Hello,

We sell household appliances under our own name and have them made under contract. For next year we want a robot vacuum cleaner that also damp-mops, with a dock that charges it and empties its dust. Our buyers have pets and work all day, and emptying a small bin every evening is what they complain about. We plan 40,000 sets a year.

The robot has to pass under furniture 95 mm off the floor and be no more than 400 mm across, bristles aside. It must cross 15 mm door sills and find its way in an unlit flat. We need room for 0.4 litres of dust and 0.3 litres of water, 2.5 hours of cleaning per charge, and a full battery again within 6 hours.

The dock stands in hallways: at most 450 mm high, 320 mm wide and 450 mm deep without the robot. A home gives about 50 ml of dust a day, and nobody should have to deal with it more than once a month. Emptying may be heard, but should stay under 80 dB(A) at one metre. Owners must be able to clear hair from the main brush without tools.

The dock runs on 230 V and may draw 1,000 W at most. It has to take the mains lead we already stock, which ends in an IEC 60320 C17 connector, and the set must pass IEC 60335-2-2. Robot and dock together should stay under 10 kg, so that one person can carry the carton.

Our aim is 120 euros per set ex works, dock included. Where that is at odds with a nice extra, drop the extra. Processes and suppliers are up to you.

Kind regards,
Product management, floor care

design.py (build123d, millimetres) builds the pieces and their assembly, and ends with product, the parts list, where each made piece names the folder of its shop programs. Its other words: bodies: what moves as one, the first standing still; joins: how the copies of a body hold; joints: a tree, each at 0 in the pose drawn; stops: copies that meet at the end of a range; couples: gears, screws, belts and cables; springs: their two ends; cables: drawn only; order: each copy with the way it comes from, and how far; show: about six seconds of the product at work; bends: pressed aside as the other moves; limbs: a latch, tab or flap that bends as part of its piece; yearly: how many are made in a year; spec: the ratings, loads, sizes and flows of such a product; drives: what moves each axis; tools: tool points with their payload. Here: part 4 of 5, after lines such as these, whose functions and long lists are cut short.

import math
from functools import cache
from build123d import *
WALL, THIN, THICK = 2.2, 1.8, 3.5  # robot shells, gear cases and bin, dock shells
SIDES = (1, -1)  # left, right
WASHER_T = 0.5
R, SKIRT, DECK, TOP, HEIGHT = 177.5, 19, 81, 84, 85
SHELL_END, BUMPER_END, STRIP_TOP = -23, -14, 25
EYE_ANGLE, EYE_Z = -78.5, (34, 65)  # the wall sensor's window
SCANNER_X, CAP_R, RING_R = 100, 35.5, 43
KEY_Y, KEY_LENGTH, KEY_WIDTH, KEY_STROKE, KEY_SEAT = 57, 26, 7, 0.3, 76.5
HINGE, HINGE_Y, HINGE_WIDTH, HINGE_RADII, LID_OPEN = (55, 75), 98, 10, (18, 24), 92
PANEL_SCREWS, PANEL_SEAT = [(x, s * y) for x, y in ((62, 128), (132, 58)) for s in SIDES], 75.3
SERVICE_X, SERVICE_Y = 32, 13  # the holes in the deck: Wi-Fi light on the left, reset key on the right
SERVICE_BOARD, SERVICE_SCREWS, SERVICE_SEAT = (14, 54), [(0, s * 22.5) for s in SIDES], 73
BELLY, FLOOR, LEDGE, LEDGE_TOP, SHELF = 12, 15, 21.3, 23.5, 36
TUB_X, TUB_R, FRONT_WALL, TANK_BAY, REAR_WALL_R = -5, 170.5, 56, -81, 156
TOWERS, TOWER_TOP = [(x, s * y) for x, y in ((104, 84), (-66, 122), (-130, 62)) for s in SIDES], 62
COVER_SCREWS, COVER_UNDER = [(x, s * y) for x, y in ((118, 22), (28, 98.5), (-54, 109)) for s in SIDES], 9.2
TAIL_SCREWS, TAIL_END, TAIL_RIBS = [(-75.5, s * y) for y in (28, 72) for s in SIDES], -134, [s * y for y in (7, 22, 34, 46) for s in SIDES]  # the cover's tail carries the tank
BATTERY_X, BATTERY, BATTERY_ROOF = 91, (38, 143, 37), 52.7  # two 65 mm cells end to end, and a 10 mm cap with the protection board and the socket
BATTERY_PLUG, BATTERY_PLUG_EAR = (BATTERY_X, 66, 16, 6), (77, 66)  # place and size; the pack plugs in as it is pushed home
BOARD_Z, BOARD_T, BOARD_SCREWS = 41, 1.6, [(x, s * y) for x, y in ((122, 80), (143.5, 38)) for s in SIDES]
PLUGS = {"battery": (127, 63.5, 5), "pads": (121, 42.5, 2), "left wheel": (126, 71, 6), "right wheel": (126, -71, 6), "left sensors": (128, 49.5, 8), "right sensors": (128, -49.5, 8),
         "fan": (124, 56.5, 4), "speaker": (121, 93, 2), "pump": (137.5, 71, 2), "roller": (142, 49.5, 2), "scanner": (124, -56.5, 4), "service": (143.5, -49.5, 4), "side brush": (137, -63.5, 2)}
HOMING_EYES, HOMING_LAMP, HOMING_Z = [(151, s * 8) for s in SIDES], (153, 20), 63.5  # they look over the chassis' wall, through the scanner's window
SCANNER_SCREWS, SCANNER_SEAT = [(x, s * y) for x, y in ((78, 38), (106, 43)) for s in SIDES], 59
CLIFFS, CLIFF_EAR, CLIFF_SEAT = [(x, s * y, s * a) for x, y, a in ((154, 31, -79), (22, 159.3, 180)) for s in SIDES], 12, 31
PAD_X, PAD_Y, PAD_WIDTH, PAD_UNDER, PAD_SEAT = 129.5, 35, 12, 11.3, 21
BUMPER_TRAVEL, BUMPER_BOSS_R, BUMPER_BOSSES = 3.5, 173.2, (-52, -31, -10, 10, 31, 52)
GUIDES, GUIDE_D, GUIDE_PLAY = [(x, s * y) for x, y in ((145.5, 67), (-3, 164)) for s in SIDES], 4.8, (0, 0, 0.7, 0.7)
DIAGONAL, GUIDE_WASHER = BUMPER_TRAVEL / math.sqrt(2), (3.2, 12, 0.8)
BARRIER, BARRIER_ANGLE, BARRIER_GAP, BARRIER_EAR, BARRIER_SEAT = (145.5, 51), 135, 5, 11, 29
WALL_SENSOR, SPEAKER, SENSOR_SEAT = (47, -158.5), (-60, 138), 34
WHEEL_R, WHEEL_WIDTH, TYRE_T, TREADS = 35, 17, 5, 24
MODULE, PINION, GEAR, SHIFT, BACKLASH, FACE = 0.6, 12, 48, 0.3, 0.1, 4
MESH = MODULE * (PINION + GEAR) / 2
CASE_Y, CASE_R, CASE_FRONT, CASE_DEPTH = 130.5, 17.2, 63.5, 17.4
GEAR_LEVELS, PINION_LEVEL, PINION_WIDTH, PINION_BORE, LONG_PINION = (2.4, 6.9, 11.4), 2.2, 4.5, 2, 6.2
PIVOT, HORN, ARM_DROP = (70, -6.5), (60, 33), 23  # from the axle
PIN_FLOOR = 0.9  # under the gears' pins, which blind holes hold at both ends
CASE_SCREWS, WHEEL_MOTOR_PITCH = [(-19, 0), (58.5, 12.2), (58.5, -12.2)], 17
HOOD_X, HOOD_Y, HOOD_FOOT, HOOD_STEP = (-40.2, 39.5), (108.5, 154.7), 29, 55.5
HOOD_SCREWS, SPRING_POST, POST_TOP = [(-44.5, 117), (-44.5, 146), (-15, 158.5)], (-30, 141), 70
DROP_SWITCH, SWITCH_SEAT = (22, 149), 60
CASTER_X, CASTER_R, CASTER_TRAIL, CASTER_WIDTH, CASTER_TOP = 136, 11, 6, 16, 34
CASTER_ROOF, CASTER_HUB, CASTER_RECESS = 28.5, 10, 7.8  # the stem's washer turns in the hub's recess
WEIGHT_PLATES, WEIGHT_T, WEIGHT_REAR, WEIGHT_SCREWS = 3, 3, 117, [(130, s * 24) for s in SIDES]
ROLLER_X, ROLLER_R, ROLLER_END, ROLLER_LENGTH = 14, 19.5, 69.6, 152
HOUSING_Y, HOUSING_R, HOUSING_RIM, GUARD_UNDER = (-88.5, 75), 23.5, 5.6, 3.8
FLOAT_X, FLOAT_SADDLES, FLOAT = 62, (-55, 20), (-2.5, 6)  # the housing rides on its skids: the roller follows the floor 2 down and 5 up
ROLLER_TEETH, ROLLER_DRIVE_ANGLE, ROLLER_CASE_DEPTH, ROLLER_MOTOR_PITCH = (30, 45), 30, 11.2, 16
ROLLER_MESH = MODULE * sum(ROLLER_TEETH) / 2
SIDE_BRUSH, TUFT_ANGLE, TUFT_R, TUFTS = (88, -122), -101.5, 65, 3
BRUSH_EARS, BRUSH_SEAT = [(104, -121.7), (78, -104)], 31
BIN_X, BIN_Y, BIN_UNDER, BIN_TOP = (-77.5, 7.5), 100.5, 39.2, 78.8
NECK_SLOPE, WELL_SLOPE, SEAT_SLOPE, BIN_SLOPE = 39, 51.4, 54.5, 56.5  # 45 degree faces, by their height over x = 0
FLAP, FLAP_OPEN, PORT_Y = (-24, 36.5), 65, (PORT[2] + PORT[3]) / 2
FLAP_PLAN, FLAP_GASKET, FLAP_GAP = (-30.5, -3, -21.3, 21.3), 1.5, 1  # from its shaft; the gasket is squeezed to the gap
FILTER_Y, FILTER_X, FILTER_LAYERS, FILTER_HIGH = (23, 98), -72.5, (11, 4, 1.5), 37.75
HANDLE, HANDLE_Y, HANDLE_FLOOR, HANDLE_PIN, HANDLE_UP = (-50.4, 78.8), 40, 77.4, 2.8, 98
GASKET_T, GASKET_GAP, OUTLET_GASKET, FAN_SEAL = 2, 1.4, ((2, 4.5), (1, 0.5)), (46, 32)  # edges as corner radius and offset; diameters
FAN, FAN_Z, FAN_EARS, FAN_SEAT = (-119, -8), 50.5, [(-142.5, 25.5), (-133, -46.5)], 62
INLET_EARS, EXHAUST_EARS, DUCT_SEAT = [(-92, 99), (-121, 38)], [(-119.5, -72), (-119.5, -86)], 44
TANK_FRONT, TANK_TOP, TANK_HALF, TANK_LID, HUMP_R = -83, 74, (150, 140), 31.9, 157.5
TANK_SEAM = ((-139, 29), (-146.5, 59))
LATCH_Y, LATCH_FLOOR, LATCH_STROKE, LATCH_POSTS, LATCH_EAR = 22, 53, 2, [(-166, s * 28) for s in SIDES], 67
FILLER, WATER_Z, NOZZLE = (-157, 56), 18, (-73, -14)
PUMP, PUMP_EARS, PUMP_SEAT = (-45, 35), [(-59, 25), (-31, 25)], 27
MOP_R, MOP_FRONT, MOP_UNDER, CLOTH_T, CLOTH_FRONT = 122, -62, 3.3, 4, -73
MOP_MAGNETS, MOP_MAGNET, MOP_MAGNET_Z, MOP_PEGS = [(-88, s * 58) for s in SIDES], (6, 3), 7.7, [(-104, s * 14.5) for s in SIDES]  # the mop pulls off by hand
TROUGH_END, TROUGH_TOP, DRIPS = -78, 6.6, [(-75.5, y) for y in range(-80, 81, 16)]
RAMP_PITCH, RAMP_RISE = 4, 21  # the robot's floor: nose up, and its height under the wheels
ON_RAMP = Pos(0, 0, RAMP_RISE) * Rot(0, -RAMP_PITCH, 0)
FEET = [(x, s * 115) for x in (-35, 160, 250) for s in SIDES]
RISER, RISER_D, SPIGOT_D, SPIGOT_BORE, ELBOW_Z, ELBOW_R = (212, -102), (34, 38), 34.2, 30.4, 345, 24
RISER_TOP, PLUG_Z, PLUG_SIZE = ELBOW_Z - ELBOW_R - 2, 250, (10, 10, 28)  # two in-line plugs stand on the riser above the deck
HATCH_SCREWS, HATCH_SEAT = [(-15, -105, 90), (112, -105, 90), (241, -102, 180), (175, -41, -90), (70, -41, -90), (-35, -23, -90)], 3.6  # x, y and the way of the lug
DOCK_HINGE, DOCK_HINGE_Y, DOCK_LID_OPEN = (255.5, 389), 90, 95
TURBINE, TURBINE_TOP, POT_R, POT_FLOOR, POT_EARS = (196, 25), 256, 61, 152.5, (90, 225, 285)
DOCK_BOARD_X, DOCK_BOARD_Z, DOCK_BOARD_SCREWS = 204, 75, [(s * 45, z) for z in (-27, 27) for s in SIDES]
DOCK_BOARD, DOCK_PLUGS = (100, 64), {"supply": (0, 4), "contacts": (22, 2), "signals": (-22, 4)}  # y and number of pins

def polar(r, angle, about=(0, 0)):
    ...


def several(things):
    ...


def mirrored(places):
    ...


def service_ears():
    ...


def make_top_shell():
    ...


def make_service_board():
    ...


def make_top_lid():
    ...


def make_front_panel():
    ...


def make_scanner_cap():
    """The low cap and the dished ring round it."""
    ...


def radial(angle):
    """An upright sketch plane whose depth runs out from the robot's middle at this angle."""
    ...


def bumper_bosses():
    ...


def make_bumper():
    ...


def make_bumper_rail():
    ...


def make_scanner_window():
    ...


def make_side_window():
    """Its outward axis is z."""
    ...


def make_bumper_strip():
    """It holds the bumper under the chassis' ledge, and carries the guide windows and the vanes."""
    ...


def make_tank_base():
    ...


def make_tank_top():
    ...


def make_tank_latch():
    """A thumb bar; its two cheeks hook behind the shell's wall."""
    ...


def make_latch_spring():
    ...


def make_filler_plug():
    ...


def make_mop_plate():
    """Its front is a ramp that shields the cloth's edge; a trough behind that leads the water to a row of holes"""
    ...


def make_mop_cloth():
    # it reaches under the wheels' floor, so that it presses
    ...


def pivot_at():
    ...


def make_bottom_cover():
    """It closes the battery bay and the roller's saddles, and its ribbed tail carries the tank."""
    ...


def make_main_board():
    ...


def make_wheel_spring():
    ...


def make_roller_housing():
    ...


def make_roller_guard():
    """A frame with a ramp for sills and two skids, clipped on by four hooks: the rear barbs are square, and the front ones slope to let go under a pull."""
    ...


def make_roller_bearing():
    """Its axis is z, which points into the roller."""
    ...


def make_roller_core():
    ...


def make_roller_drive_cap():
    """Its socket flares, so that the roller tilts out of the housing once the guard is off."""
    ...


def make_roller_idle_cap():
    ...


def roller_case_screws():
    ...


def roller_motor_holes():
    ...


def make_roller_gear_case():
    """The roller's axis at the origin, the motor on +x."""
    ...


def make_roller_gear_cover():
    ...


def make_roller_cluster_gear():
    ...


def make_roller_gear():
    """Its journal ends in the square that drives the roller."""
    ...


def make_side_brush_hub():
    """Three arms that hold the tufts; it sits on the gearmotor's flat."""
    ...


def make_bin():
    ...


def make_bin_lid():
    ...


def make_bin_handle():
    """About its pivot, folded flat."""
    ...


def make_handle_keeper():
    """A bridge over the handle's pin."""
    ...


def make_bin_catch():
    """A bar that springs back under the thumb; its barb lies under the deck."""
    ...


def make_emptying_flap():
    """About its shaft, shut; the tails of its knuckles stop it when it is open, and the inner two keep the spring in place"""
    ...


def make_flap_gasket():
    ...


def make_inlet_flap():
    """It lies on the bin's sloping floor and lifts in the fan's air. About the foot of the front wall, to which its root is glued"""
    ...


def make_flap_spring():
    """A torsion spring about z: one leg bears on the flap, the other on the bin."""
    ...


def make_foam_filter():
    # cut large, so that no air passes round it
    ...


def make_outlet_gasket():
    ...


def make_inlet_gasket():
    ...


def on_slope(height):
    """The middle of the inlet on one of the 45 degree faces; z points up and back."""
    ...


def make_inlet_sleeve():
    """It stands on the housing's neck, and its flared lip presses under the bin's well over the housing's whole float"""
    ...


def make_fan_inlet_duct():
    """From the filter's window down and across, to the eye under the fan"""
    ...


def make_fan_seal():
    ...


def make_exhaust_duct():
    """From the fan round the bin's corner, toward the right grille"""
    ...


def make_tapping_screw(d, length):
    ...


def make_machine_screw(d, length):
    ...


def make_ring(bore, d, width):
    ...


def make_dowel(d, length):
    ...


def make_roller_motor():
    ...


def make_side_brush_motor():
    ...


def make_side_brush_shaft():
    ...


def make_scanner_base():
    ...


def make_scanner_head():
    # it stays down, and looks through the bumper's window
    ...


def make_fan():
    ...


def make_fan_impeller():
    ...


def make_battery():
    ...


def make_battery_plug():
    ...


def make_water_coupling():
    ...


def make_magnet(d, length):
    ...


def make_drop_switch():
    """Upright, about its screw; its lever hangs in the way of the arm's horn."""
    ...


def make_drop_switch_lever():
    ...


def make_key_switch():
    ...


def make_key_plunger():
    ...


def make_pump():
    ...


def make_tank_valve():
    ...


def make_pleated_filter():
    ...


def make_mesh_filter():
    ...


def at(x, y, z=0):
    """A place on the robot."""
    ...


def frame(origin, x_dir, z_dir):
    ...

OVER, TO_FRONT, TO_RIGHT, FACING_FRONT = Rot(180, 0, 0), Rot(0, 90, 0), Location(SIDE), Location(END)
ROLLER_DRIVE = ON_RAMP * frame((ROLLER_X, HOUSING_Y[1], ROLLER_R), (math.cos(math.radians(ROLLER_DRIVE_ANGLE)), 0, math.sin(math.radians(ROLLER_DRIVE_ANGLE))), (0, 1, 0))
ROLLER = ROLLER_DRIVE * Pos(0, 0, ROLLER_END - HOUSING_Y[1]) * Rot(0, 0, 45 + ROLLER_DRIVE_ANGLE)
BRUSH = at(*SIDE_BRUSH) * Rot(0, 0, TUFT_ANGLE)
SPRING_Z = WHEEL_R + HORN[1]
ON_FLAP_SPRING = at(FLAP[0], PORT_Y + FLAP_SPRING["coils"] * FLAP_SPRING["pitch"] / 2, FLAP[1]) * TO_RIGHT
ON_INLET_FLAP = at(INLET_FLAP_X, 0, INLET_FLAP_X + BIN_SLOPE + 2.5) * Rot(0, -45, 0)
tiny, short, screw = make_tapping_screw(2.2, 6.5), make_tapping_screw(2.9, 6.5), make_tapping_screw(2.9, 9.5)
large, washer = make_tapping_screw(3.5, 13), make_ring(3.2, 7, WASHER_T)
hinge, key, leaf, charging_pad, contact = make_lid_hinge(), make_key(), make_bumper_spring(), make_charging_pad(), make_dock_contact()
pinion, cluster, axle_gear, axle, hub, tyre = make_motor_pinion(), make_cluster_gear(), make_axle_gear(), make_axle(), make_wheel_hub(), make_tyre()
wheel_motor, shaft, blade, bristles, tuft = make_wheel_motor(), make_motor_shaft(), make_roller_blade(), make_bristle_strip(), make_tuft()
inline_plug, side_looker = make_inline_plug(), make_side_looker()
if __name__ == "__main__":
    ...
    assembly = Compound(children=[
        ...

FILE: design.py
        *[at(*p, HOOD_FOOT + 2) * screw for p in mirrored(HOOD_SCREWS)],  # Hood screw
        *[at(x + 3.05, y, SPRING_Z) * TO_FRONT * make_wheel_spring() for x, y in mirrored([SPRING_POST])],  # Wheel spring
        *[at(*p, POST_TOP) * washer for p in mirrored([SPRING_POST])],  # Post washer
        *[at(*p, POST_TOP + WASHER_T) * screw for p in mirrored([SPRING_POST])],  # Post screw
        *[at(*p, SWITCH_SEAT) * make_drop_switch() for p in mirrored([DROP_SWITCH])],  # Drop switch
        *[at(*p, SWITCH_SEAT) * make_drop_switch_lever() for p in mirrored([DROP_SWITCH])],  # Drop switch lever
        *[at(*p, SWITCH_SEAT + 1.5) * tiny for p in mirrored([DROP_SWITCH])],  # Switch screw

        ON_RAMP * make_roller_housing(),  # Roller housing-1
        ON_RAMP * make_roller_guard(),  # Roller guard-1
        ON_RAMP * on_slope(NECK_SLOPE) * make_inlet_sleeve(),  # Inlet sleeve-1
        ON_RAMP * frame((ROLLER_X, HOUSING_Y[0], ROLLER_R), (1, 0, 0), (0, 1, 0)) * make_roller_bearing(),  # Roller bearing-1
        ROLLER * Pos(0, 0, -ROLLER_LENGTH) * make_roller_core(),  # Roller core-1
        *[ROLLER * Pos(0, 0, -ROLLER_LENGTH) * Rot(0, 0, a) * blade for a in (0, 180)],  # Roller blade
        *[ROLLER * Pos(0, 0, -ROLLER_LENGTH) * Rot(0, 0, a) * bristles for a in (90, 270)],  # Bristle strip
        ROLLER * make_roller_drive_cap(),  # Roller drive cap-1
        ROLLER * Pos(0, 0, -ROLLER_LENGTH) * OVER * make_roller_idle_cap(),  # Roller idle cap-1
        ROLLER_DRIVE * make_roller_gear_case(),  # Roller gear case-1
        ROLLER_DRIVE * make_roller_gear_cover(),  # Roller gear cover-1
        *[ROLLER_DRIVE * Pos(*p, ROLLER_CASE_DEPTH + THIN) * make_tapping_screw(2.9, 19) for p in roller_case_screws()],  # Roller case screw
        ROLLER_DRIVE * Pos(ROLLER_MESH + MESH, 0) * make_roller_motor(),  # Roller motor-1
        ROLLER_DRIVE * Pos(ROLLER_MESH + MESH, 0) * shaft,  # Roller motor shaft-1
        *[ROLLER_DRIVE * Pos(*p, THIN) * make_machine_screw(2.5, 5) for p in roller_motor_holes()],  # Roller motor screw
        ROLLER_DRIVE * Pos(ROLLER_MESH + MESH, 0, PINION_LEVEL) * pinion,  # Motor pinion-3
        ROLLER_DRIVE * Pos(ROLLER_MESH, 0, GEAR_LEVELS[0]) * make_roller_cluster_gear(),  # Roller cluster gear-1
        ROLLER_DRIVE * Pos(ROLLER_MESH, 0, PIN_FLOOR) * make_dowel(2, 12),  # Roller gear pin-1
        ROLLER_DRIVE * Pos(0, 0, GEAR_LEVELS[1]) * make_roller_gear(),  # Roller gear-1

        ON_RAMP * make_side_brush_motor(),  # Side brush motor-1
        BRUSH * make_side_brush_shaft(),  # Side brush shaft-1
        *[at(*p, BRUSH_SEAT + 2) * screw for p in BRUSH_EARS],  # Brush motor screw
        BRUSH * make_side_brush_hub(),  # Side brush hub-1
        *[BRUSH * Rot(0, 0, 360 * k / TUFTS) * tuft for k in range(TUFTS)],  # Tuft
        BRUSH * Pos(0, 0, 9) * OVER * make_machine_screw(3, 8),  # Brush screw-1

        ON_RAMP * make_fan_inlet_duct(),  # Fan inlet duct-1
        ON_RAMP * make_exhaust_duct(),  # Exhaust duct-1
        *[at(*p, DUCT_SEAT + 2) * screw for p in INLET_EARS + EXHAUST_EARS],  # Duct screw
        at(*FAN, FAN_Z - GASKET_GAP) * make_fan_seal(),  # Fan seal-1
        ON_RAMP * make_fan(),  # Fan-1
        at(*FAN, FAN_Z + 3) * make_fan_impeller(),  # Fan impeller-1
        *[at(*p, FAN_SEAT + 2) * screw for p in FAN_EARS],  # Fan screw
        *[at(x, 0) * FACING_FRONT * make_outlet_gasket() for x in (BIN_X[0] - GASKET_GAP, TANK_BAY - GASKET_T)],  # Outlet gasket
        ON_RAMP * on_slope(SEAT_SLOPE) * make_inlet_gasket(),  # Inlet gasket-1
        ON_RAMP * make_pump(),  # Pump-1
        *[at(*p, PUMP_SEAT - 2) * OVER * screw for p in PUMP_EARS],  # Pump screw
        at(TANK_BAY, 0, WATER_Z) * TO_FRONT * make_water_coupling(),  # Water coupling-1
        at(0, 0, BOARD_Z) * make_main_board(),  # Main board-1
        *[at(*p, BOARD_Z + BOARD_T) * side_looker for p in HOMING_EYES],  # Homing receiver
        at(*HOMING_LAMP, BOARD_Z + BOARD_T) * side_looker,  # Homing emitter-1
        *[at(*p, BOARD_Z + BOARD_T) * screw for p in BOARD_SCREWS],  # Board screw
        ON_RAMP * make_scanner_base(),  # Scanner base-1
        at(SCANNER_X, 0) * make_scanner_head(),  # Scanner head-1
        *[at(*p, SCANNER_SEAT + 3) * screw for p in SCANNER_SCREWS],  # Scanner screw
        at(BATTERY_X, 0, BELLY) * make_battery(),  # Battery-1
        ON_RAMP * make_battery_plug(),  # Battery plug-1
        at(*BATTERY_PLUG_EAR, SCANNER_SEAT + 2) * screw,  # Plug screw-1
        ON_RAMP * make_bottom_cover(),  # Bottom cover-1
        *[at(*p, COVER_UNDER) * OVER * screw for p in COVER_SCREWS + TAIL_SCREWS],  # Cover screw
        ON_RAMP * make_mop_plate(),  # Mop plate-1
        *[at(*p, MOP_MAGNET_Z) * make_magnet(*MOP_MAGNET) for p in MOP_MAGNETS],  # Cover magnet
        *[at(*p, MOP_MAGNET_Z - MOP_MAGNET[1]) * make_magnet(*MOP_MAGNET) for p in MOP_MAGNETS],  # Mop magnet
        at(0, 0, MOP_UNDER - CLOTH_T) * make_mop_cloth(),  # Mop cloth-1

        ON_RAMP * make_top_shell(),  # Top shell-1
        *[at(*p, TOWER_TOP - 2) * OVER * screw for p in TOWERS],  # Shell screw
        at(SERVICE_X, 0, SERVICE_SEAT - BOARD_T) * make_service_board(),  # Service board-1
        *[at(*p, SERVICE_SEAT - BOARD_T) * OVER * tiny for p in service_ears()],  # Service screw
        ON_RAMP * make_front_panel(),  # Front panel-1
        *[at(*p, PANEL_SEAT) * OVER * tiny for p in PANEL_SCREWS],  # Panel screw
        at(SCANNER_X, 0) * make_scanner_cap(),  # Scanner cap-1
        *[at(SCANNER_X, s * KEY_Y, KEY_SEAT) * key for s in SIDES],  # Key
        *[at(SCANNER_X, s * KEY_Y, KEY_SEAT) * make_key_switch() for s in SIDES],  # Key switch
        *[at(SCANNER_X, s * KEY_Y, KEY_SEAT) * make_key_plunger() for s in SIDES],  # Key plunger
        ON_RAMP * make_top_lid(),  # Top lid-1
        *[at(HINGE[0], s * HINGE_Y, HINGE[1]) * TO_RIGHT * hinge for s in SIDES],  # Lid hinge
        ON_RAMP * make_bumper(),  # Bumper-1
        ON_RAMP * make_bumper_rail(),  # Bumper rail-1
        ON_RAMP * make_scanner_window(),  # Scanner window-1
        ON_RAMP * Location(radial(EYE_ANGLE)) * make_side_window(),  # Side window-1
        ON_RAMP * make_bumper_strip(),  # Bumper strip-1
        *[at(*p, STRIP_TOP - 1.6) * OVER * tiny for p in bumper_bosses()],  # Strip screw
        *[at(*p, SKIRT - 0.2 - GUIDE_WASHER[2]) * make_ring(*GUIDE_WASHER) for p in GUIDES],  # Guide washer
        *[at(*p, SKIRT - 0.2 - GUIDE_WASHER[2]) * OVER * short for p in GUIDES],  # Guide screw

        ON_RAMP * make_bin(),  # Bin-1
        ON_RAMP * make_bin_lid(),  # Bin lid-1
        at(HANDLE[0], 0, HANDLE[1]) * make_bin_handle(),  # Bin handle-1
        *[at(HANDLE[0], s * (HANDLE_Y + 2.6), HANDLE_FLOOR) * make_handle_keeper() for s in SIDES],  # Handle keeper
        ON_RAMP * make_bin_catch(),  # Bin catch-1
        at(FILTER_X, 0) * FACING_FRONT * make_pleated_filter(),  # Pleated filter-1
        at(FILTER_X + FILTER_LAYERS[0], 0) * FACING_FRONT * make_foam_filter(),  # Foam filter-1
        at(FILTER_X + sum(FILTER_LAYERS[:2]), 0) * FACING_FRONT * make_mesh_filter(),  # Mesh filter-1
        at(FLAP[0], PORT_Y, FLAP[1]) * make_emptying_flap(),  # Emptying flap-1
        at(FLAP[0], PORT_Y, BIN_UNDER - FLAP_GAP) * make_flap_gasket(),  # Flap gasket-1
        at(FLAP[0], PORT_Y + 24, FLAP[1]) * TO_RIGHT * make_dowel(2, 48),  # Flap shaft-1
        ON_FLAP_SPRING * make_flap_spring(),  # Flap spring-1
        ON_INLET_FLAP * make_inlet_flap(),  # Inlet flap-1

        ON_RAMP * make_tank_base(),  # Tank base-1
        ON_RAMP * make_tank_top(),  # Tank top-1
        at(TANK_FRONT, 0, WATER_Z) * TO_FRONT * make_tank_valve(),  # Tank valve-1
        at(*FILLER, TANK_SEAM[1][1] + 2) * make_filler_plug(),  # Filler plug-1
        ON_RAMP * make_tank_latch(),  # Tank latch-1
        *[at(*p, TANK_SEAM[1][1] + 2) * make_latch_spring() for p in LATCH_POSTS],  # Latch spring
        *[at(*p, LATCH_EAR + 2) * washer for p in LATCH_POSTS],  # Latch washer
        *[at(*p, LATCH_EAR + 2 + WASHER_T) * short for p in LATCH_POSTS],  # Latch screw
    ])


# ================================================================ product
def spot(x, y, z):
    """A point of the robot, as it stands on the ramp."""
    return [round(v, 3) for v in at(x, y, z).position]


def way(x, y, z):
    return [round(v, 5) for v in (Rot(0, -RAMP_PITCH, 0) * Pos(x, y, z)).position]


AHEAD, BEHIND, ABOVE, BELOW, LEFT, RIGHT = way(1, 0, 0), way(-1, 0, 0), way(0, 0, 1), way(0, 0, -1), [0, 1, 0], [0, -1, 0]
UP, DOWN, BACK, FRONT = [0, 0, 1], [0, 0, -1], [1, 0, 0], [-1, 0, 0]  # of the dock
HANDS = (("left", 1, 1), ("right", -1, 2))


def copies(name, count, first=1):
    return [f"{name}-{k}" for k in range(first, first + count)]


def ones(*names):
    return [f"{name}-1" for name in names]


def made(material, finish, *names, **more):
    return {name: {"folder": name.lower().replace(" ", "_"), "material": material, "finish": finish, **more} for name in names}


def standard(size, *names):
    return {name: {"bought": size} for name in names}


def unit(sold_as, material, finish, grams, **more):
    return {"bought": sold_as, "material": material, "finish": finish, "grams": grams, **more}


def tapped(d, pitch, places, z0, z1):
    return [{"male": False, "d": d, "pitch": pitch, "from": [x, y, z0], "to": [x, y, z1]} for x, y in places]


def hinge_joint(name, on, point, axis, span=None, **more):
    return {"name": name, "type": "hinge", "on": on, "moves": name, "at": point, "axis": axis, **({"range": span} if span else {}), **more}


def slide_joint(name, on, point, axis, span, **more):
    return {"name": name, "type": "slide", "on": on, "moves": name, "at": point, "axis": axis, "range": span, **more}


def put(things, source=None, travel=30, **more):
    return {"put": several(things), **({"from": source, "travel": travel} if source else {}), **more}


def group(name, *steps):
    return {"group": name, "steps": list(steps)}


def far(direction, length):
    return [round(v * length, 3) for v in direction]


WHITE, BLACK, GREY, SMOKED, DARK = "#f4f4f2 plastic", "#1c1c1e plastic", "#c9cacc plastic", "#38383b plastic", "#0d0d10 plastic"
WHEEL_MOTOR = "DC motor 370, 12 V 3.5 W, 5300 rpm, with two-channel Hall encoder and knurled shaft"
ROLLER_MOTOR = "DC motor 385, 14.4 V 9 W, 7800 rpm, with knurled shaft"
BRUSH_MOTOR = "geared DC motor 14.4 V 1.5 W, 40:1"
BLOWER = "brushless blower motor 14.4 V 18 W with impeller and driver"
SCANNER = "laser scanner 5 V 1.5 W, 360 degrees, with motor and belt"
VACUUM_MOTOR = "through-flow vacuum motor 230 V 950 W at most, tolerance included, with thermal cut-out"
KEY_SWITCH, MICROSWITCH = "tactile switch 6 x 6 on an adhesive flex lead", "lever microswitch 20 x 10 x 6.4, 1 A"
BAG_DETECTOR = "plunger detector switch 13 x 7 x 10, 0.1 A"

pieces = {
    **made("ABS", WHITE, "Top shell", "Top lid", "Front panel", "Bumper", "Bumper strip", "Bottom cover", "Mop plate", "Left wheel hood", "Right wheel hood", "Ramp", "Apron", "Dock lid"),
    **made("PC-ABS", WHITE, "Lid hinge"),
    **made("PC", WHITE, "Bin catch", flexible=True),
    **made("PC-ABS V0", WHITE, "Lower shell", "Upper shell", "Recess liner"),
    **made("PC-ABS V0", GREY, "Chassis", "Dock base", "Dirt duct", "Sound box"),
    **made("ABS", "#85888e paint", "Scanner cap", "Bumper rail"),
    **made("ABS", GREY, "Wheel hub", "Roller housing", "Roller guard", "Roller core", "Side brush hub"),
    **made("PA6", GREY, "Left gear case", "Right gear case", "Left gear cover", "Right gear cover", "Roller gear case", "Roller gear cover"),
    **made("ABS", BLACK, "Tank base", "Tank top", "Fan inlet duct", "Exhaust duct", "Beacon hood"),
    **made("PC", "clear", "Duct hatch"),
    **made("PC", "#a9abae plastic", "Key"),
    **made("PC", "#a9b1cc plastic", "Light bar"),
    **made("PC", DARK, "Scanner window", "Side window", "Dock window"),
    **made("PC", SMOKED, "Bin", "Bin lid", "Bin handle", "Handle keeper"),
    **made("ABS", SMOKED, "Emptying flap"),
    **made("acetal (POM)", WHITE, "Cluster gear", "Axle gear", "Roller cluster gear", "Roller gear", "Roller drive cap", "Roller idle cap", "Caster fork"),
    **made("acetal (POM)", "#2b2b2d plastic", "Tank latch"),
    **made("PA6", BLACK, "Caster roller", "Roller bearing"),
    **made("PC-ABS V0", GREY, "Bag chamber", "Riser"),
    **made("PA6-GF30 V0", BLACK, "Motor pot"),
    **made("TPE", "black rubber", "Tyre", "Roller blade"),
    **made("rubber EPDM", "black rubber", "Port seal", "Elbow", "Upper motor cup", "Lower motor cup"),
    **made("rubber EPDM", "black rubber", "Inlet sleeve", "Inlet flap", flexible=True),
    **made("silicone", "grey rubber", "Filler plug"),
    **made("foam", "dark grey foam", "Foam filter", "Inlet gasket", "Outlet gasket", "Flap gasket", "Fan seal", "Lid gasket", "Motor filter", "Exhaust filter"),
    **made("felt", "light grey felt", "Mop cloth"),  # microfibre fleece
    **made("brass C360", "brass", "Motor pinion"),
    **made("cold-heading steel C10C", "steel", "Axle"),
    **made("steel DC01", "zinc steel", "Counterweight"),
    **made("brass C260", "nickel", "Charging pad"),
    **made("phosphor bronze", "nickel", "Dock contact", flexible=True),
    **made("stainless spring steel 301", "stainless steel", "Bumper spring", flexible=True),
    **made("spring steel", "steel", "Wheel spring"),
    **made("stainless steel 304", "stainless steel", "Latch spring"),
    **made("stainless spring steel 301", "stainless steel", "Flap spring", flexible=True),
    **made("FR4", "green", "Main board", "Service board", "Dock board"),
    **standard("TAPPING 2.2x6.5", "Case screw", "Switch screw", "Panel screw", "Strip screw", "Service screw", "Beacon screw"),
    **standard("TAPPING 2.9x6.5", "Contact screw", "Pad screw", "Leaf screw", "Guide screw", "Latch screw"),
    **standard("TAPPING 2.9x9.5", "Supply screw", "Dock board screw", "Sensor screw", "Caster screw", "Hood screw", "Post screw", "Brush motor screw", "Duct screw", "Fan screw", "Pump screw",
               "Liner screw", "Plug screw", "Cliff screw", "Barrier screw", "Board screw", "Scanner screw", "Cover screw", "Shell screw", "Hatch screw", "Bag switch screw"),
    **standard("TAPPING 2.9x19", "Roller case screw", "Weight screw"),
    **standard("TAPPING 3.5x9.5", "Base screw"),
    **standard("TAPPING 3.5x13", "Back screw", "Tower screw", "Box screw", "Pot screw", "Chamber screw"),
    # the machine screws have a patch of thread lock
    **standard("ISO7045 M2x5", "Wheel screw"),
    **standard("ISO7045 M3x5", "Wheel motor screw"),
    **standard("ISO7045 M3x8", "Brush screw"),
    **standard("ISO7045 M2.5x5", "Roller motor screw"),
    **standard("ISO7089 M3", "Caster washer", "Post washer", "Latch washer"),
    "Guide washer": unit("wide washer 3.2 x 12 x 0.8", "steel", "zinc steel", 0.66),
    **standard("ISO2338 2x12", "Roller gear pin"),
    **standard("ISO2338 2x18", "Gear pin"),
    **standard("MAGNET 6x5", "Lid magnet", "Chamber magnet"),
    **standard("MAGNET 6x3", "Cover magnet", "Mop magnet"),
    # pins that are pressed into plastic have a knurl at the end that goes in last; drawn plain
    **{name: unit(f"knurled hinge pin {size}", "stainless steel 304", "steel", grams)
       for name, size, grams in (("Lid pin", "2 x 12", 0.3), ("Flap shaft", "2 x 48", 1.2), ("Caster axle", "3 x 22", 1.2), ("Arm rod", "4 x 35", 3.5))},
    **standard("BEARING 685", "Bearing outer ring", "Bearing inner ring"),
    **standard("LED 3", "Status LED"),
    "Foot": unit("self-adhesive rubber pad 16 x 1", "rubber", "black rubber", 0.3),
    "Wheel motor": unit(WHEEL_MOTOR, "steel", "zinc steel", 57, threads=tapped(3, 0.5, [(0, s * WHEEL_MOTOR_PITCH / 2) for s in SIDES], 0, -4)),
    "Wheel motor shaft": unit(WHEEL_MOTOR, "steel", "steel", 0.9),
    "Roller motor": unit(ROLLER_MOTOR, "steel", "zinc steel", 81, threads=tapped(2.5, 0.45, [(0, s * ROLLER_MOTOR_PITCH / 2) for s in SIDES], 0, -4)),
    "Roller motor shaft": unit(ROLLER_MOTOR, "steel", "steel", 0.9),
    "Side brush motor": unit(BRUSH_MOTOR, "acetal", BLACK, 52),
    "Side brush shaft": unit(BRUSH_MOTOR, "steel", "steel", 6, threads=tapped(3, 0.5, [(0, 0)], 11, 18)),
    "Fan": unit(BLOWER, "PBT", WHITE, 105),
    "Fan impeller": unit(BLOWER, "PBT", BLACK, 25),
    "Scanner base": unit(SCANNER, "ABS", BLACK, 110),
    "Scanner head": unit(SCANNER, "ABS", BLACK, 60),
    "Vacuum motor": unit(VACUUM_MOTOR, "steel", "zinc steel", 1150),
    "Vacuum rotor": unit(VACUUM_MOTOR, "steel", "aluminium", 80),
    "Battery": unit("lithium-ion pack 4S2P 18650, 14.4 V 5200 mAh, with protection board and thermistor", "PVC", "#2a7fd4 plastic", 400),
    "Battery plug": unit("blade connector for a battery pack, 5 poles, 7 A", "PA6", BLACK, 2),
    "Homing receiver": unit("infrared receiver TSOP382 on a 17 mm spacer", "PC", DARK, 0.6),
    "Homing emitter": unit("side-looking infrared LED 20 mA on a 17 mm spacer", "PC", DARK, 0.6),
    "Pump": unit("peristaltic pump 5 V 1 W", "acetal", WHITE, 45),
    "Tank valve": unit("check valve 5 mm with nipple", "acetal", WHITE, 0.4),
    "Water coupling": unit("flanged silicone sleeve 2.4 x 7.5", "silicone", "grey rubber", 0.4),
    "Cliff sensor": unit("infrared cliff sensor 3.3 V", "PC", DARK, 3),
    "Light barrier": unit("slotted light barrier 3.3 V", "PC", BLACK, 1.5),
    "Wall sensor": unit("infrared distance sensor 3.3 V", "PC", BLACK, 5),
    "Speaker": unit("box speaker 8 ohm 1 W", "ABS", BLACK, 14),
    "Drop switch": unit(MICROSWITCH, "PBT", BLACK, 2),
    "Drop switch lever": unit(MICROSWITCH, "stainless steel 304", "stainless steel", 0.08, flexible=True),
    "Key switch": unit(KEY_SWITCH, "PBT", BLACK, 0.3),
    "Key plunger": unit(KEY_SWITCH, "PBT", BLACK, 0.05),
    "Tuft": unit("nylon bristle tuft 60 mm", "PA6", "#d8d6d2 plastic", 0.6, flexible=True),
    "Bristle strip": unit("nylon strip brush 14 x 152", "PA6", BLACK, 4),
    "Pleated filter": unit("pleated filter 75 x 38 x 11, class 13", "card", "white paper", 9),
    "Mesh filter": unit("framed nylon mesh 75 x 38", "PA6", WHITE, 2),
    "Motor plug": unit("shrouded in-line connector, 2 poles, 250 V 10 A, in a self-adhesive holder", "PA6", WHITE, 4),
    "Signal plug": unit("in-line connector, 4 poles, 3 A, in a self-adhesive holder", "PA6", BLACK, 3),
    "Bag switch": unit(BAG_DETECTOR, "PBT", BLACK, 1.5),
    "Bag switch plunger": unit(BAG_DETECTOR, "PBT", WHITE, 0.1),
    "Dust bag": unit("fleece dust bag 2 l with card collar", "fabric", "white fabric", 35),
    "Power supply": unit("power module 230 V to 24 V 1.5 A, with fuse and 10 A motor relay", "PC V0", BLACK, 260),
    "Mains inlet": unit("mains inlet IEC 60320 C18, 250 V 10 A", "PA6", BLACK, 12),
}


def wheel_bodies(hand, side, k):
    case = hand.capitalize() + " gear "
    return {
        f"{hand} arm": ones(case + "case", case + "cover") + [f"Wheel motor-{k}", f"Bearing outer ring-{k}"] + copies("Case screw", 3, 3 * k - 2) + copies("Wheel motor screw", 2, 2 * k - 1) + copies("Gear pin", 2, 2 * k - 1),
        f"{hand} wheel": [f"{name}-{k}" for name in ("Axle", "Axle gear", "Bearing inner ring", "Wheel hub", "Tyre", "Wheel screw")],
        f"{hand} slow gear": [f"Cluster gear-{2 * k}"],
        f"{hand} fast gear": [f"Cluster gear-{2 * k - 1}"],
        f"{hand} rotor": [f"Wheel motor shaft-{k}", f"Motor pinion-{k}"],
        f"{hand} key": [f"Key-{k}", f"Key plunger-{k}"],
    }


bodies = {
    "dock": ["Dock base-1"],
    "dock lid": ones("Dock lid", "Lid gasket") + copies("Lid magnet", 2),
    "turbine": ["Vacuum rotor-1"],
    "robot": ones("Chassis", "Wall sensor", "Speaker", "Left wheel hood", "Right wheel hood", "Side brush motor", "Fan inlet duct", "Exhaust duct", "Fan seal", "Fan", "Inlet gasket", "Pump", "Water coupling",
                  "Main board", "Service board", "Homing emitter", "Scanner base", "Battery", "Battery plug", "Plug screw", "Bottom cover", "Mop plate", "Mop cloth", "Top shell", "Front panel", "Scanner cap")
    + [c for name in ("Charging pad", "Pad screw", "Light barrier", "Barrier screw", "Bumper spring", "Leaf screw", "Sensor screw", "Arm rod", "Wheel spring", "Post washer", "Post screw", "Drop switch",
                      "Drop switch lever", "Switch screw", "Brush motor screw", "Fan screw", "Pump screw", "Key switch", "Outlet gasket", "Homing receiver", "Service screw", "Cover magnet", "Mop magnet") for c in copies(name, 2)]
    + [c for name in ("Cliff sensor", "Cliff screw", "Duct screw", "Board screw", "Scanner screw", "Panel screw", "Guide washer", "Guide screw") for c in copies(name, 4)]
    + [c for name in ("Hood screw", "Shell screw") for c in copies(name, 6)] + copies("Cover screw", 10) + copies("Counterweight", WEIGHT_PLATES) + copies("Weight screw", 2),
    **wheel_bodies(*HANDS[0]),
    **wheel_bodies(*HANDS[1]),
    "caster swivel": ones("Caster fork", "Caster axle", "Caster washer", "Caster screw"),
    "caster": ["Caster roller-1"],
    "roller housing": ones("Roller housing", "Roller guard", "Inlet sleeve", "Roller bearing", "Roller gear case", "Roller gear cover", "Roller motor", "Roller gear pin") + copies("Roller case screw", 2) + copies("Roller motor screw", 2),
    "roller": ones("Roller core", "Roller drive cap", "Roller idle cap", "Roller gear") + copies("Roller blade", 2) + copies("Bristle strip", 2),
    "roller idler": ["Roller cluster gear-1"],
    "roller rotor": ["Roller motor shaft-1", "Motor pinion-3"],
    "side brush": ones("Side brush shaft", "Side brush hub", "Brush screw") + copies("Tuft", TUFTS),
    "fan": ["Fan impeller-1"],
    "scanner": ["Scanner head-1"],
    "top lid": ["Top lid-1"] + copies("Lid hinge", 2),
    "bumper": ones("Bumper", "Bumper rail", "Scanner window", "Side window", "Bumper strip") + copies("Strip screw", 6),
    "bin": ones("Bin", "Bin lid", "Bin catch", "Pleated filter", "Foam filter", "Mesh filter", "Flap shaft", "Flap spring", "Inlet flap") + copies("Handle keeper", 2),
    "handle": ["Bin handle-1"],
    "flap": ones("Emptying flap", "Flap gasket"),
    "tank": ones("Tank base", "Tank top", "Tank valve", "Filler plug") + copies("Latch spring", 2) + copies("Latch washer", 2) + copies("Latch screw", 2),
    "latch": ["Tank latch-1"],
}

joins = [
    *[[foot, "Dock base-1", "glue"] for foot in copies("Foot", len(FEET))],
    *[[*ones(a, b), how] for a, b, how in (
        ("Dirt duct", "Dock base", "weld"), ("Port seal", "Dirt duct", "glue"), ("Mains inlet", "Lower shell", "snap"), ("Dock window", "Recess liner", "weld"),
        ("Light bar", "Upper shell", "glue"), ("Status LED", "Light bar", "glue"), ("Lid gasket", "Dock lid", "glue"),
        ("Riser", "Dirt duct", "glue"), ("Elbow", "Bag chamber", "glue"), ("Elbow", "Riser", "press"), ("Motor plug", "Riser", "glue"), ("Signal plug", "Riser", "glue"),
        ("Dust bag", "Bag chamber", "rests"), ("Motor filter", "Bag chamber", "press"), ("Exhaust filter", "Motor pot", "press"),
        ("Caster axle", "Caster fork", "press"), ("Roller guard", "Roller housing", "snap"), ("Inlet sleeve", "Roller housing", "glue"), ("Roller drive cap", "Roller core", "press"),
        ("Roller idle cap", "Roller core", "press"), ("Fan seal", "Fan inlet duct", "glue"), ("Inlet gasket", "Chassis", "glue"), ("Homing emitter", "Main board", "solder"),
        ("Water coupling", "Chassis", "press"), ("Scanner cap", "Front panel", "weld"), ("Bumper rail", "Bumper", "weld"), ("Scanner window", "Bumper", "weld"),
        ("Side window", "Bumper", "weld"), ("Bin lid", "Bin", "snap"), ("Bin catch", "Bin lid", "weld"), ("Flap shaft", "Bin", "press"), ("Tank top", "Tank base", "weld"),
        ("Flap gasket", "Emptying flap", "glue"), ("Inlet flap", "Bin", "glue"), ("Tank valve", "Tank base", "glue"), ("Filler plug", "Tank top", "press"))],
    ["Mop cloth-1", "Mop plate-1", "glue"],  # hook-and-loop tape, so that the cloth peels off for washing
    ["Motor pinion-3", "Roller motor shaft-1", "press"],
    *[[tuft, "Side brush hub-1", "glue"] for tuft in copies("Tuft", TUFTS)],
    *[[f"{a}-{k}", f"{b}-1", how] for k in (1, 2) for a, b, how in (
        ("Lid pin", "Bag chamber", "press"), ("Arm rod", "Chassis", "press"), ("Key switch", "Top shell", "glue"), ("Lid hinge", "Top lid", "weld"), ("Handle keeper", "Bin lid", "weld"),
        ("Lid magnet", "Dock lid", "glue"), ("Chamber magnet", "Bag chamber", "glue"), ("Outlet gasket", "Chassis", "glue"),
        ("Homing receiver", "Main board", "solder"), ("Cover magnet", "Bottom cover", "glue"), ("Mop magnet", "Mop plate", "glue"))],
    *[[f"{a}-{k}", f"{b}-{k}", how] for k in (1, 2) for a, b, how in (
        ("Motor pinion", "Wheel motor shaft", "press"), ("Axle gear", "Axle", "press"), ("Wheel hub", "Axle", "press"), ("Bearing inner ring", "Axle", "press"), ("Tyre", "Wheel hub", "overmould"),
        ("Mop magnet", "Cover magnet", "magnet"))],
    *[[f"Bearing outer ring-{k}", f"{hand.capitalize()} gear case-1", "press"] for hand, _, k in HANDS],
]

on_roller_line = lambda distance: list((ROLLER_DRIVE * Pos(distance, 0, 6)).position)
TRAVEL, BIN_LIFT, TANK_PULL = 170, 58, 110

joints = [
    hinge_joint("dock lid", "dock", [DOCK_HINGE[0], 0, DOCK_HINGE[1]], LEFT, [0, DOCK_LID_OPEN], holds_by="hand"),  # two pairs of magnets hold it shut
    hinge_joint("turbine", "dock", [*TURBINE, TURBINE_TOP - 50], UP),
    slide_joint("robot", "dock", spot(0, 0, 0), AHEAD, [-TRAVEL, 0], loose=True),
    *[joint for hand, s, _ in HANDS for joint in (
        hinge_joint(f"{hand} arm", "robot", spot(PIVOT[0], s * CASE_Y, pivot_at()[1]), RIGHT, [0, ARM_DROP], holds_by="load"),
        *[hinge_joint(f"{hand} {name}", f"{hand} arm", spot(k * MESH, s * (CASE_Y + depth), WHEEL_R), LEFT) for k, (name, depth) in enumerate((("wheel", -2), ("slow gear", 12), ("fast gear", 8), ("rotor", -10)))],
        slide_joint(f"{hand} key", "robot", spot(SCANNER_X, s * KEY_Y, DECK), BELOW, [0, KEY_STROKE], holds_by=[f"Key switch-{_}", f"Key plunger-{_}"]))],
    hinge_joint("caster swivel", "robot", spot(CASTER_X, 0, CASTER_TOP - 4), ABOVE),
    hinge_joint("caster", "caster swivel", spot(CASTER_X - CASTER_TRAIL, 0, CASTER_R), LEFT),
    hinge_joint("roller housing", "robot", spot(FLOAT_X, 0, ROLLER_R), LEFT, list(FLOAT), holds_by="load"),
    *[hinge_joint(name, "roller housing", on_roller_line(distance), LEFT) for name, distance in (("roller", 0), ("roller idler", ROLLER_MESH), ("roller rotor", ROLLER_MESH + MESH))],
    hinge_joint("side brush", "robot", spot(*SIDE_BRUSH, BRUSH_SEAT), ABOVE),
    hinge_joint("fan", "robot", spot(*FAN, FAN_Z + 20), ABOVE),
    hinge_joint("scanner", "robot", spot(SCANNER_X, 0, SCANNER_SEAT), ABOVE),
    hinge_joint("top lid", "robot", spot(HINGE[0], 0, HINGE[1]), LEFT, [0, LID_OPEN], holds_by="hand"),
    slide_joint("bumper", "robot", spot(150, 0, SKIRT + 1), BEHIND, [0, BUMPER_TRAVEL]),
    slide_joint("bin", "robot", spot(-35, 0, 60), ABOVE, [0, BIN_LIFT], comes_out=True, holds_by="hand", after={"top lid": 90}),  # its catch holds it until a thumb presses that back
    hinge_joint("handle", "bin", spot(HANDLE[0], 0, HANDLE[1]), RIGHT, [0, HANDLE_UP], after={"top lid": 90}),
    hinge_joint("flap", "bin", spot(FLAP[0], PORT_Y, FLAP[1]), RIGHT, [0, FLAP_OPEN], holds_by="load"),
    slide_joint("tank", "robot", spot(-120, 0, 25), BEHIND, [0, TANK_PULL], comes_out=True, after={"latch": LATCH_STROKE}),
    slide_joint("latch", "tank", spot(LATCH_POSTS[0][0], 0, LATCH_EAR), BELOW, [0, LATCH_STROKE]),
]

STAGE = -GEAR / PINION
couples = [
    *[{"follows": f"{hand} {follower}", "drive": f"{hand} {driver}", "ratio": STAGE, "between": pair} for hand, _, k in HANDS for follower, driver, pair in (
        ("slow gear", "wheel", [f"Cluster gear-{2 * k}", f"Axle gear-{k}"]),
        ("fast gear", "slow gear", [f"Cluster gear-{2 * k - 1}", f"Cluster gear-{2 * k}"]),
        ("rotor", "fast gear", [f"Motor pinion-{k}", f"Cluster gear-{2 * k - 1}"]))],
    {"follows": "roller idler", "drive": "roller", "ratio": -ROLLER_TEETH[1] / ROLLER_TEETH[0], "between": ones("Roller cluster gear", "Roller gear")},
    {"follows": "roller rotor", "drive": "roller idler", "ratio": STAGE, "between": ["Motor pinion-3", "Roller cluster gear-1"]},
]


def wheel_module(hand, side, k):
    out, inward, case = [0, side, 0], [0, -side, 0], hand.capitalize() + " gear "
    return [
        group(f"{hand} motor", put([f"Wheel motor-{k}", f"Wheel motor shaft-{k}"]), put(f"Motor pinion-{k}", out, 10)),
        group(f"{hand} wheel", put(f"Wheel hub-{k}"), put(f"Tyre-{k}", in_place="poured")),  # injected over the hub
        group(f"{hand} arm", put(ones(case + "case")), put([f"Bearing outer ring-{k}", f"Bearing inner ring-{k}"], out, 30), put(copies("Gear pin", 2, 2 * k - 1), out, 25), put(f"@{hand} motor", inward, 15),
              put(copies("Wheel motor screw", 2, 2 * k - 1), out), put(f"Cluster gear-{2 * k - 1}", out, 25), put(f"Cluster gear-{2 * k}", out, 25), put(f"Axle-{k}", out, 40), put(f"Axle gear-{k}", out, 15),
              put(f"@{hand} wheel", inward, 25), put(f"Wheel screw-{k}", inward, 12), put(ones(case + "cover"), out, 10), put(copies("Case screw", 3, 3 * k - 2), out, 12)),
    ]


def screwed(part, screws, source=ABOVE, travel=80):
    return put(part, source, travel), put(screws, source, travel)


order = [
    # the dock
    put("Dock base-1"), put(copies("Foot", len(FEET)), DOWN, 5), put("Dirt duct-1", UP, 50), put("Port seal-1", ABOVE, 40), *screwed("Duct hatch-1", copies("Hatch screw", len(HATCH_SCREWS)), DOWN, 15),
    *screwed("Power supply-1", copies("Supply screw", 2), UP, 50),
    group("beacons", put("Dock board-1"), put("Beacon hood-1", FRONT, 15), put(copies("Beacon screw", 2), BACK, 15)),
    group("liner", put("Recess liner-1"), put("Dock window-1", BACK), *screwed("@beacons", copies("Dock board screw", 4), BACK, 20)),
    group("lower tower", put("Lower shell-1"), *screwed("Sound box-1", copies("Box screw", 3), DOWN, 235)),
    # the leads of the power module and the dock board are led up the riser to their plugs while all is open; the mains lead is drawn out to its inlet
    *screwed("@liner", copies("Liner screw", 2), UP, 130), put("Riser-1", UP, 30), put("Motor plug-1", BACK, 15), put("Signal plug-1", FRONT, 15),
    put("@lower tower", UP, RISER_TOP + 5), put(copies("Back screw", 3), BACK, 20), put(copies("Tower screw", 2), DOWN, 65), put("Mains inlet-1", BACK, 25),
    group("apron", put("Apron-1"), *screwed(copies("Dock contact", 2), copies("Contact screw", 2), DOWN, 45)),
    put("@apron", path=[[0, 0, 0.3], [-10, 0, 30], [-120, 0, 0]]), put("Ramp-1", UP, 60), put(copies("Base screw", 9), DOWN, 20),
    *screwed("Motor pot-1", copies("Pot screw", 3), UP, 120), put("Exhaust filter-1", UP, 120), put("Lower motor cup-1", UP, 120), put(ones("Vacuum motor", "Vacuum rotor"), UP, 120), put("Upper motor cup-1", UP, 30),
    *screwed(ones("Bag switch", "Bag switch plunger"), "Bag switch screw-1", UP, 30),
    group("light", put("Light bar-1"), put("Status LED-1", BACK, 12)),
    group("upper tower", put("Upper shell-1"), put("@light", BACK, 15)),
    put("@upper tower", UP, 100),
    group("dock lid", put("Dock lid-1"), put("Lid gasket-1", DOWN, 10), put(copies("Lid magnet", 2), DOWN, 10)),
    group("chamber", put("Bag chamber-1"), put("Elbow-1", RIGHT, 50), put("Motor filter-1", UP, 150), put(copies("Chamber magnet", 2), UP, 10)),
    put("@chamber", UP, 150), put(copies("Chamber screw", 4), UP, 150), put("Dust bag-1", UP, 150),
    put("@dock lid", UP, 20), *[put(f"Lid pin-{k}", path=[[0, s * 13.5, 0], [7.6, 0, 0], [0, 0, 15]]) for _, s, k in HANDS],
    # the robot's modules
    *wheel_module(*HANDS[0]), *wheel_module(*HANDS[1]),
    group("caster", put("Caster fork-1"), put("Caster roller-1", BELOW), put("Caster axle-1", LEFT, 35)),
    group("roller", put("Roller core-1"), put(copies("Roller blade", 2) + copies("Bristle strip", 2), LEFT, 160), put("Roller drive cap-1", LEFT, 15), put("Roller idle cap-1", RIGHT, 15), put("Roller bearing-1", RIGHT, 10)),
    group("roller motor", put(ones("Roller motor", "Roller motor shaft")), put("Motor pinion-3", LEFT, 10)),
    group("roller drive", put("Roller gear case-1"), put("Roller gear pin-1", LEFT, 15), put("@roller motor", RIGHT, 15), put(copies("Roller motor screw", 2), LEFT, 20), put("Roller cluster gear-1", LEFT, 15),
          put("Roller gear-1", LEFT, 30), put("Roller gear cover-1", LEFT, 10)),
    group("roller deck", put("Roller housing-1"), put("Inlet sleeve-1", ABOVE), put("@roller", BELOW, 45), put("@roller drive", LEFT, 50), put(copies("Roller case screw", 2), LEFT, 25), put("Roller guard-1", BELOW, 25)),
    group("panel", put("Front panel-1"), put("Scanner cap-1", BELOW, 15)),
    group("lid", put("Top lid-1"), put(copies("Lid hinge", 2), BELOW, 10)),
    group("top", put("Top shell-1"), put(["Key switch-1", "Key plunger-1"], ABOVE, 15), put(["Key switch-2", "Key plunger-2"], ABOVE, 15), put(copies("Key", 2), ABOVE, 15), put("@lid", ABOVE, 45),
          put("@panel", ABOVE, 15), put(copies("Panel screw", 4), BELOW, 20), *screwed("Service board-1", copies("Service screw", 2), BELOW, 20)),
    group("bumper", put("Bumper-1"), put("Side window-1", way(*polar(1, EYE_ANGLE), 0), 15), put("Scanner window-1", ABOVE), put("Bumper rail-1", ABOVE, 15)),
    group("side brush", put("Side brush hub-1"), put(copies("Tuft", TUFTS), BELOW, 10)),
    group("bin lid", put("Bin lid-1"), put("Bin handle-1", ABOVE, 10), put(copies("Handle keeper", 2), ABOVE, 10), put("Bin catch-1", ABOVE, 10)),
    group("flap", put("Emptying flap-1"), put("Flap gasket-1", ABOVE, 10)),
    group("bin", put("Bin-1"), put("Inlet flap-1", way(-0.707, 0, 0.707), 25), put("@flap", BELOW, 10), put("Flap spring-1", BELOW, 10), put("Flap shaft-1", RIGHT, 70), put("Pleated filter-1", ABOVE, 45), put("Foam filter-1", ABOVE, 45),
          put("Mesh filter-1", ABOVE, 45), put("@bin lid", ABOVE, 35)),
    group("tank", put("Tank base-1"), put("Tank valve-1", AHEAD, 15), put("Tank top-1", ABOVE, 50), put("Filler plug-1", ABOVE, 20), put(copies("Latch spring", 2), ABOVE, 20), put("Tank latch-1", ABOVE),
          *screwed(copies("Latch washer", 2), copies("Latch screw", 2), travel=15)),
    group("board", put("Main board-1"), put(copies("Homing receiver", 2) + ["Homing emitter-1"], ABOVE, 10)),
    group("cover", put("Bottom cover-1"), put(copies("Cover magnet", 2), BELOW, 10)),
    group("mop", put("Mop plate-1"), put(copies("Mop magnet", 2), ABOVE, 10), put("Mop cloth-1", BELOW, 10)),
    group("robot", put("Chassis-1"),
          *screwed(copies("Cliff sensor", 4), copies("Cliff screw", 4)), *screwed(copies("Charging pad", 2), copies("Pad screw", 2)), *screwed(copies("Light barrier", 2), copies("Barrier screw", 2)),
          *screwed(ones("Wall sensor", "Speaker"), copies("Sensor screw", 2)), put("@caster", BELOW, 40), *screwed("Caster washer-1", "Caster screw-1"),
          *[put(plate, ABOVE, 80) for plate in copies("Counterweight", WEIGHT_PLATES)], put(copies("Weight screw", 2), ABOVE, 80),
          put(["@left arm"], ABOVE, 90), put(["@right arm"], ABOVE, 90), put("Arm rod-1", LEFT, 65), put("Arm rod-2", RIGHT, 65),
          *screwed(ones("Left wheel hood", "Right wheel hood"), copies("Hood screw", 6)), put(["Drop switch-1", "Drop switch lever-1"], ABOVE), put(["Drop switch-2", "Drop switch lever-2"], ABOVE),
          put(copies("Switch screw", 2), ABOVE), put(copies("Wheel spring", 2), ABOVE), *screwed(copies("Post washer", 2), copies("Post screw", 2)),
          put("@roller deck", BELOW, 60), *screwed(ones("Side brush motor", "Side brush shaft"), copies("Brush motor screw", 2)), *screwed("Pump-1", copies("Pump screw", 2), BELOW, 40), put("Water coupling-1", BEHIND, 100),
          put("Outlet gasket-2", BEHIND, 10), *screwed(ones("Fan inlet duct"), copies("Duct screw", 2)), put("Fan seal-1", ABOVE, 40), *screwed(ones("Fan", "Fan impeller"), copies("Fan screw", 2)), *screwed("Exhaust duct-1", copies("Duct screw", 2, 3)),
          put("Outlet gasket-1", path=[far(AHEAD, 5), far(ABOVE, 50)]), put("Inlet gasket-1", way(-0.707, 0, 0.707), 50), *screwed("Battery plug-1", "Plug screw-1"),
          *screwed("@board", copies("Board screw", 4)), *screwed(ones("Scanner base", "Scanner head"), copies("Scanner screw", 4)),
          *screwed(copies("Bumper spring", 2), copies("Leaf screw", 2)), put("@bin", ABOVE, 60), put("@top", ABOVE, 80), put(copies("Shell screw", 6), BELOW, 70),
          put("@bumper", AHEAD, 200), *screwed("Bumper strip-1", copies("Strip screw", 6), BELOW, 35), *screwed(copies("Guide washer", 4), copies("Guide screw", 4), BELOW, 30),
          put("Battery-1", BELOW, 55), *screwed("@cover", copies("Cover screw", 10), BELOW, 30), put("@mop", BELOW, 15),
          *screwed("@side brush", "Brush screw-1", BELOW, 25),
          put("@tank", BEHIND, TANK_PULL, aside={"Tank latch-1": far(BELOW, LATCH_STROKE)})),
    put("@robot", path=[far(ABOVE, 7), far(BEHIND, 320)]),
]


def lead(d, finish, *corners, on="robot", to=None):
    """A cable in straight runs and bends of 3.3 diameters; "to" is (body, point, direction) at the end of a slack span."""
    points = [Vector(c) for c in corners]
    runs = [(b - a).normalized() for a, b in zip(points, points[1:])]
    through = [(on, points[0], runs[0])]
    for corner, before, after in zip(points[1:], runs, runs[1:]):
        reach = 3.3 * d * math.tan(math.radians(before.get_angle(after)) / 2)
        through += [(on, corner - before * reach, before), (on, corner + after * reach, after)]
    through += [(on, points[-1], runs[-1])] + ([to] if to else [])
    place, turn = (spot, way) if on == "robot" else [lambda *v: [round(k, 3) for k in v]] * 2
    return {"d": d, "finish": finish, "through": [[body, place(*point), turn(*direction)] for body, point, direction in through]}


def twin(d, finish, *corners, on="robot", to=None):
    """A lead and its return, side by side, from two neighbouring pins of a socket."""
    beside = [(Vector(b) - Vector(a)).cross(Vector(0, 0, 1)) for a, b in zip(corners, corners[1:])]
    shifts = []
    for k in range(len(corners)):
        near = next(found for n in (1, 2) if (found := [v.normalized() for v in beside[max(k - n, 0):k + n] if v.length > 0.01]))
        shifts.append((near[0] + near[-1]) * (max(d / 2 + 0.3, 0.85) / (1 + near[0].dot(near[-1]))))
    shifts[:2] = [shift - (Vector(1, 0, 0) if on == "robot" else Vector(0, 1, 0)) for shift in shifts[:2]]
    end = lambda s: to and (to[0], Vector(to[1]) + shifts[-1] * s, to[2])
    return [lead(d, colour, *[Vector(c) + shift * s for c, shift in zip(corners, shifts)], on=on, to=end(s)) for s, colour in zip(SIDES, (finish, LOOM))]


def socket(name, high, along=0):
    """The first two corners of a lead: its socket on the main board, and its first bend."""
    x, y, _ = PLUGS[name]
    return (x + along, y, BOARD_Z + BOARD_T), (x + along, y, high)


def dock_socket(name, low, along=0):
    x, y = DOCK_BOARD_X - 2.5, DOCK_PLUGS[name][0] + along
    return (x, y, DOCK_BOARD_Z - DOCK_BOARD[1] / 2 + 4), (x, y, low)


def signal_plug(high, along=0):
    return (SIGNAL_PLUG_X, RISER[1] + along, PLUG_Z + PLUG_SIZE[2]), (SIGNAL_PLUG_X, RISER[1] + along, high)


def side_leads(hand, s):
    """The flat leads of one wheel, and of the sensors and switches on its side."""
    here = lambda *corners: [(x, s * y, z) for x, y, z in corners]
    sensors = f"{hand} sensors"
    return [
        *twin(1.2, RED, *socket(f"{hand} wheel", 56, -3), *here((104, 72.5, 56), (77, 80, 56), (77, 80, 45)), to=(f"{hand} arm", (3 * MESH + 6, s * 96.8, WHEEL_R + 8), BEHIND_ON_ROBOT)),
        lead(1.2, SIGNAL, *socket(sensors, 51, -5), *here((GAP_X, 47.5, 51), (GAP_X, 47.5, UNDER_WEIGHT), (136, 31, UNDER_WEIGHT), (*polar(4, 191, CLIFFS[0]), UNDER_WEIGHT))),
        lead(1.2, SIGNAL, *socket(sensors, 52, -3), *here((GAP_X, 50.5, 52), (GAP_X, 50.5, UNDER_WEIGHT), (131, 50.5, UNDER_WEIGHT), (BARRIER[0] - 5, BARRIER[1] + 1.5, UNDER_WEIGHT))),
        lead(1.2, SIGNAL, *socket(sensors, 65, 6), *here((84, 50, 65), (66, 104, 77.6), (14, 152, 77.6), (14, CLIFFS[2][1], 56), (18, CLIFFS[2][1], 42), (18, CLIFFS[2][1], CLIFF_SEAT + 2))),
        *twin(0.8, SIGNAL, *socket(sensors, 62, 2), *here((SCANNER_X + 10, 54, 62), (SCANNER_X, KEY_Y + 6, 65), (SCANNER_X, KEY_Y + 6, KEY_SEAT))),
        *twin(0.8, SIGNAL, *socket(sensors, 63.5, 4), *here((85, 52, 63.5), (70, 108, 76), (34, 132, 76), (34, DROP_SWITCH[1] - 3.2, SWITCH_SEAT + 14))),
    ]


LOOM, SIGNAL, RED, TUBE = "black rubber", "#d9d9d9 plastic", "#c0281e plastic", "#e6e9ea plastic"
GAP_X, CHANNEL_Y, BEHIND_ON_ROBOT = 114.7, 106.5, (-1, 0, 0)  # ways behind the board and beside the bin's well
UNDER_WEIGHT, PAD_TAG = (LEDGE_TOP + CASTER_ROOF) / 2, (115.5, 30.5)  # the way between the floor's ribs and the counterweight; where a pad takes its lead
MOTOR_PLUG_X, SIGNAL_PLUG_X = (RISER[0] + s * (RISER_D[1] + PLUG_SIZE[0]) / 2 for s in SIDES)
ROLLER_TAGS = [(ON_RAMP.inverse() * ROLLER_DRIVE * Pos(ROLLER_MESH + MESH, s * 10, -41)).position for s in SIDES]

# Rails. Dock: 230 V 4.3 A from the inlet to the power module, whose fuse and relay feed the vacuum motor through the motor plug; 24 V 1.5 A from the module to the
# dock board, whose step-down regulator makes 5 V 0.2 A for its beacons and the status LED. It switches 24 V on to the contacts, and drives the relay through the bag switch.
# Robot: 14.4 V 4 A from the battery, through its plug and a 5 A fuse; a charger IC takes 24 V from the pads and gives 16.8 V 1.3 A, with or without the controller.
# 5 V 2 A and 3.3 V 0.8 A come from the battery or the pads; the left key or the dock switches them on, and the controller holds them. Off, the pack gives under 0.1 mA.
# Wheel motors: one bridge each, limited to 1 A, the Hall encoder in the same lead. Roller and side brush (14.4 V): a MOSFET, a diode, a resetting fuse and a shunt that the
# controller reads. Pump (5 V): a MOSFET and a diode. Fan: switched 14.4 V to its own driver, with PWM and tacho. Speaker: a bridge amplifier on 5 V.
# Scanner: 5 V, and a serial line to the mapping module. Service board: the reset line and the module's Wi-Fi light.
# Cliff and wall sensors, light barriers, drop switches and keys: inputs of the controller; either key stops all drives.
cables = [
    lead(3.2, RED, *socket("battery", 57.5), (BATTERY_X + BATTERY_PLUG[2] / 2, BATTERY_PLUG[1], 57.5)),
    *side_leads("left", 1), *side_leads("right", -1),
    lead(1.2, SIGNAL, *socket("right sensors", 66.5, 7), (88, -54, 66.5), (73, -108, 77.6), (42, -141, 77.6), (*polar(166, EYE_ANGLE), 77.6), (*polar(166, EYE_ANGLE), 62)),
    lead(1.4, RED, *socket("pads", 50, -1), (GAP_X, 33, 50), (GAP_X, 33, 38), (*PAD_TAG, UNDER_WEIGHT), (*PAD_TAG, PAD_SEAT + 0.5)),
    lead(1.4, LOOM, *socket("pads", 52, 1), (GAP_X, 28, 52), (GAP_X, 28, 34), (GAP_X, -PAD_TAG[1], 34), (PAD_TAG[0], -PAD_TAG[1], PAD_SEAT + 0.5)),
    lead(2.4, LOOM, *socket("fan", 55), (108, 59, 55), (72, 59, 55), (24, 80, 70), (22, CHANNEL_Y, 70), (-92, CHANNEL_Y, 70), (-115, 96, 70), (-117, 45, 77), (FAN[0], 22, 77), (FAN[0], FAN[1] + 14.5, 77)),
    *twin(1, SIGNAL, *socket("speaker", 58.5), (96, 95, 58.5), (78, CHANNEL_Y, 65), (-54, CHANNEL_Y, 65), (-54, 128, 58), (-54, SPEAKER[1] + 4.5, 58)),
    *twin(1, RED, *socket("pump", 60), (112, 74, 60), (70, 74, 60), (34, 72, 60), (18, 96, 50), (-6, 96, 30), (PUMP[0], 90, PUMP_SEAT - 1), (PUMP[0], PUMP[1] + 25, PUMP_SEAT - 1)),
    lead(1.4, RED, *socket("roller", 55.3, -1), (133, 47.6, 55.3), (68, 47.6, 55.3), (63, 20, 57), (56, 20, 55), to=("roller housing", ROLLER_TAGS[1], LEFT)),
    lead(1.4, LOOM, *socket("roller", 57, 1), (133, 47.6, 57), (66, 47.6, 57.5), (60, 17, 58.5), (58, 17, 46), to=("roller housing", ROLLER_TAGS[0], LEFT)),
    *twin(1.6, SIGNAL, *socket("scanner", 56.5, -2), (92, -56.5, 56.5), (92, -34, 56.5)),
    lead(1.6, SIGNAL, *socket("service", 58.5), (112, -52.5, 58.5), (70, -50, 58.5), (46, -36, 62), (46, 0, 64), (SERVICE_X, 0, 62), (SERVICE_X, 0, SERVICE_SEAT - BOARD_T)),
    *twin(1.2, RED, *socket("side brush", 59), (103.7, -95.8, 59)),
    # water: from the tank's coupling through the pump to the mop
    lead(3.4, TUBE, (TANK_BAY + 6, 0, WATER_Z), (PUMP[0] - 4, -7, PUMP_SEAT - 6), (PUMP[0] - 4, PUMP[1] - 27, PUMP_SEAT - 6)),
    lead(3.4, TUBE, (PUMP[0] + 4, PUMP[1] - 27, PUMP_SEAT - 6), (PUMP[0] + 4, NOZZLE[1], PUMP_SEAT - 6), (*NOZZLE, 24), (*NOZZLE, TROUGH_TOP)),
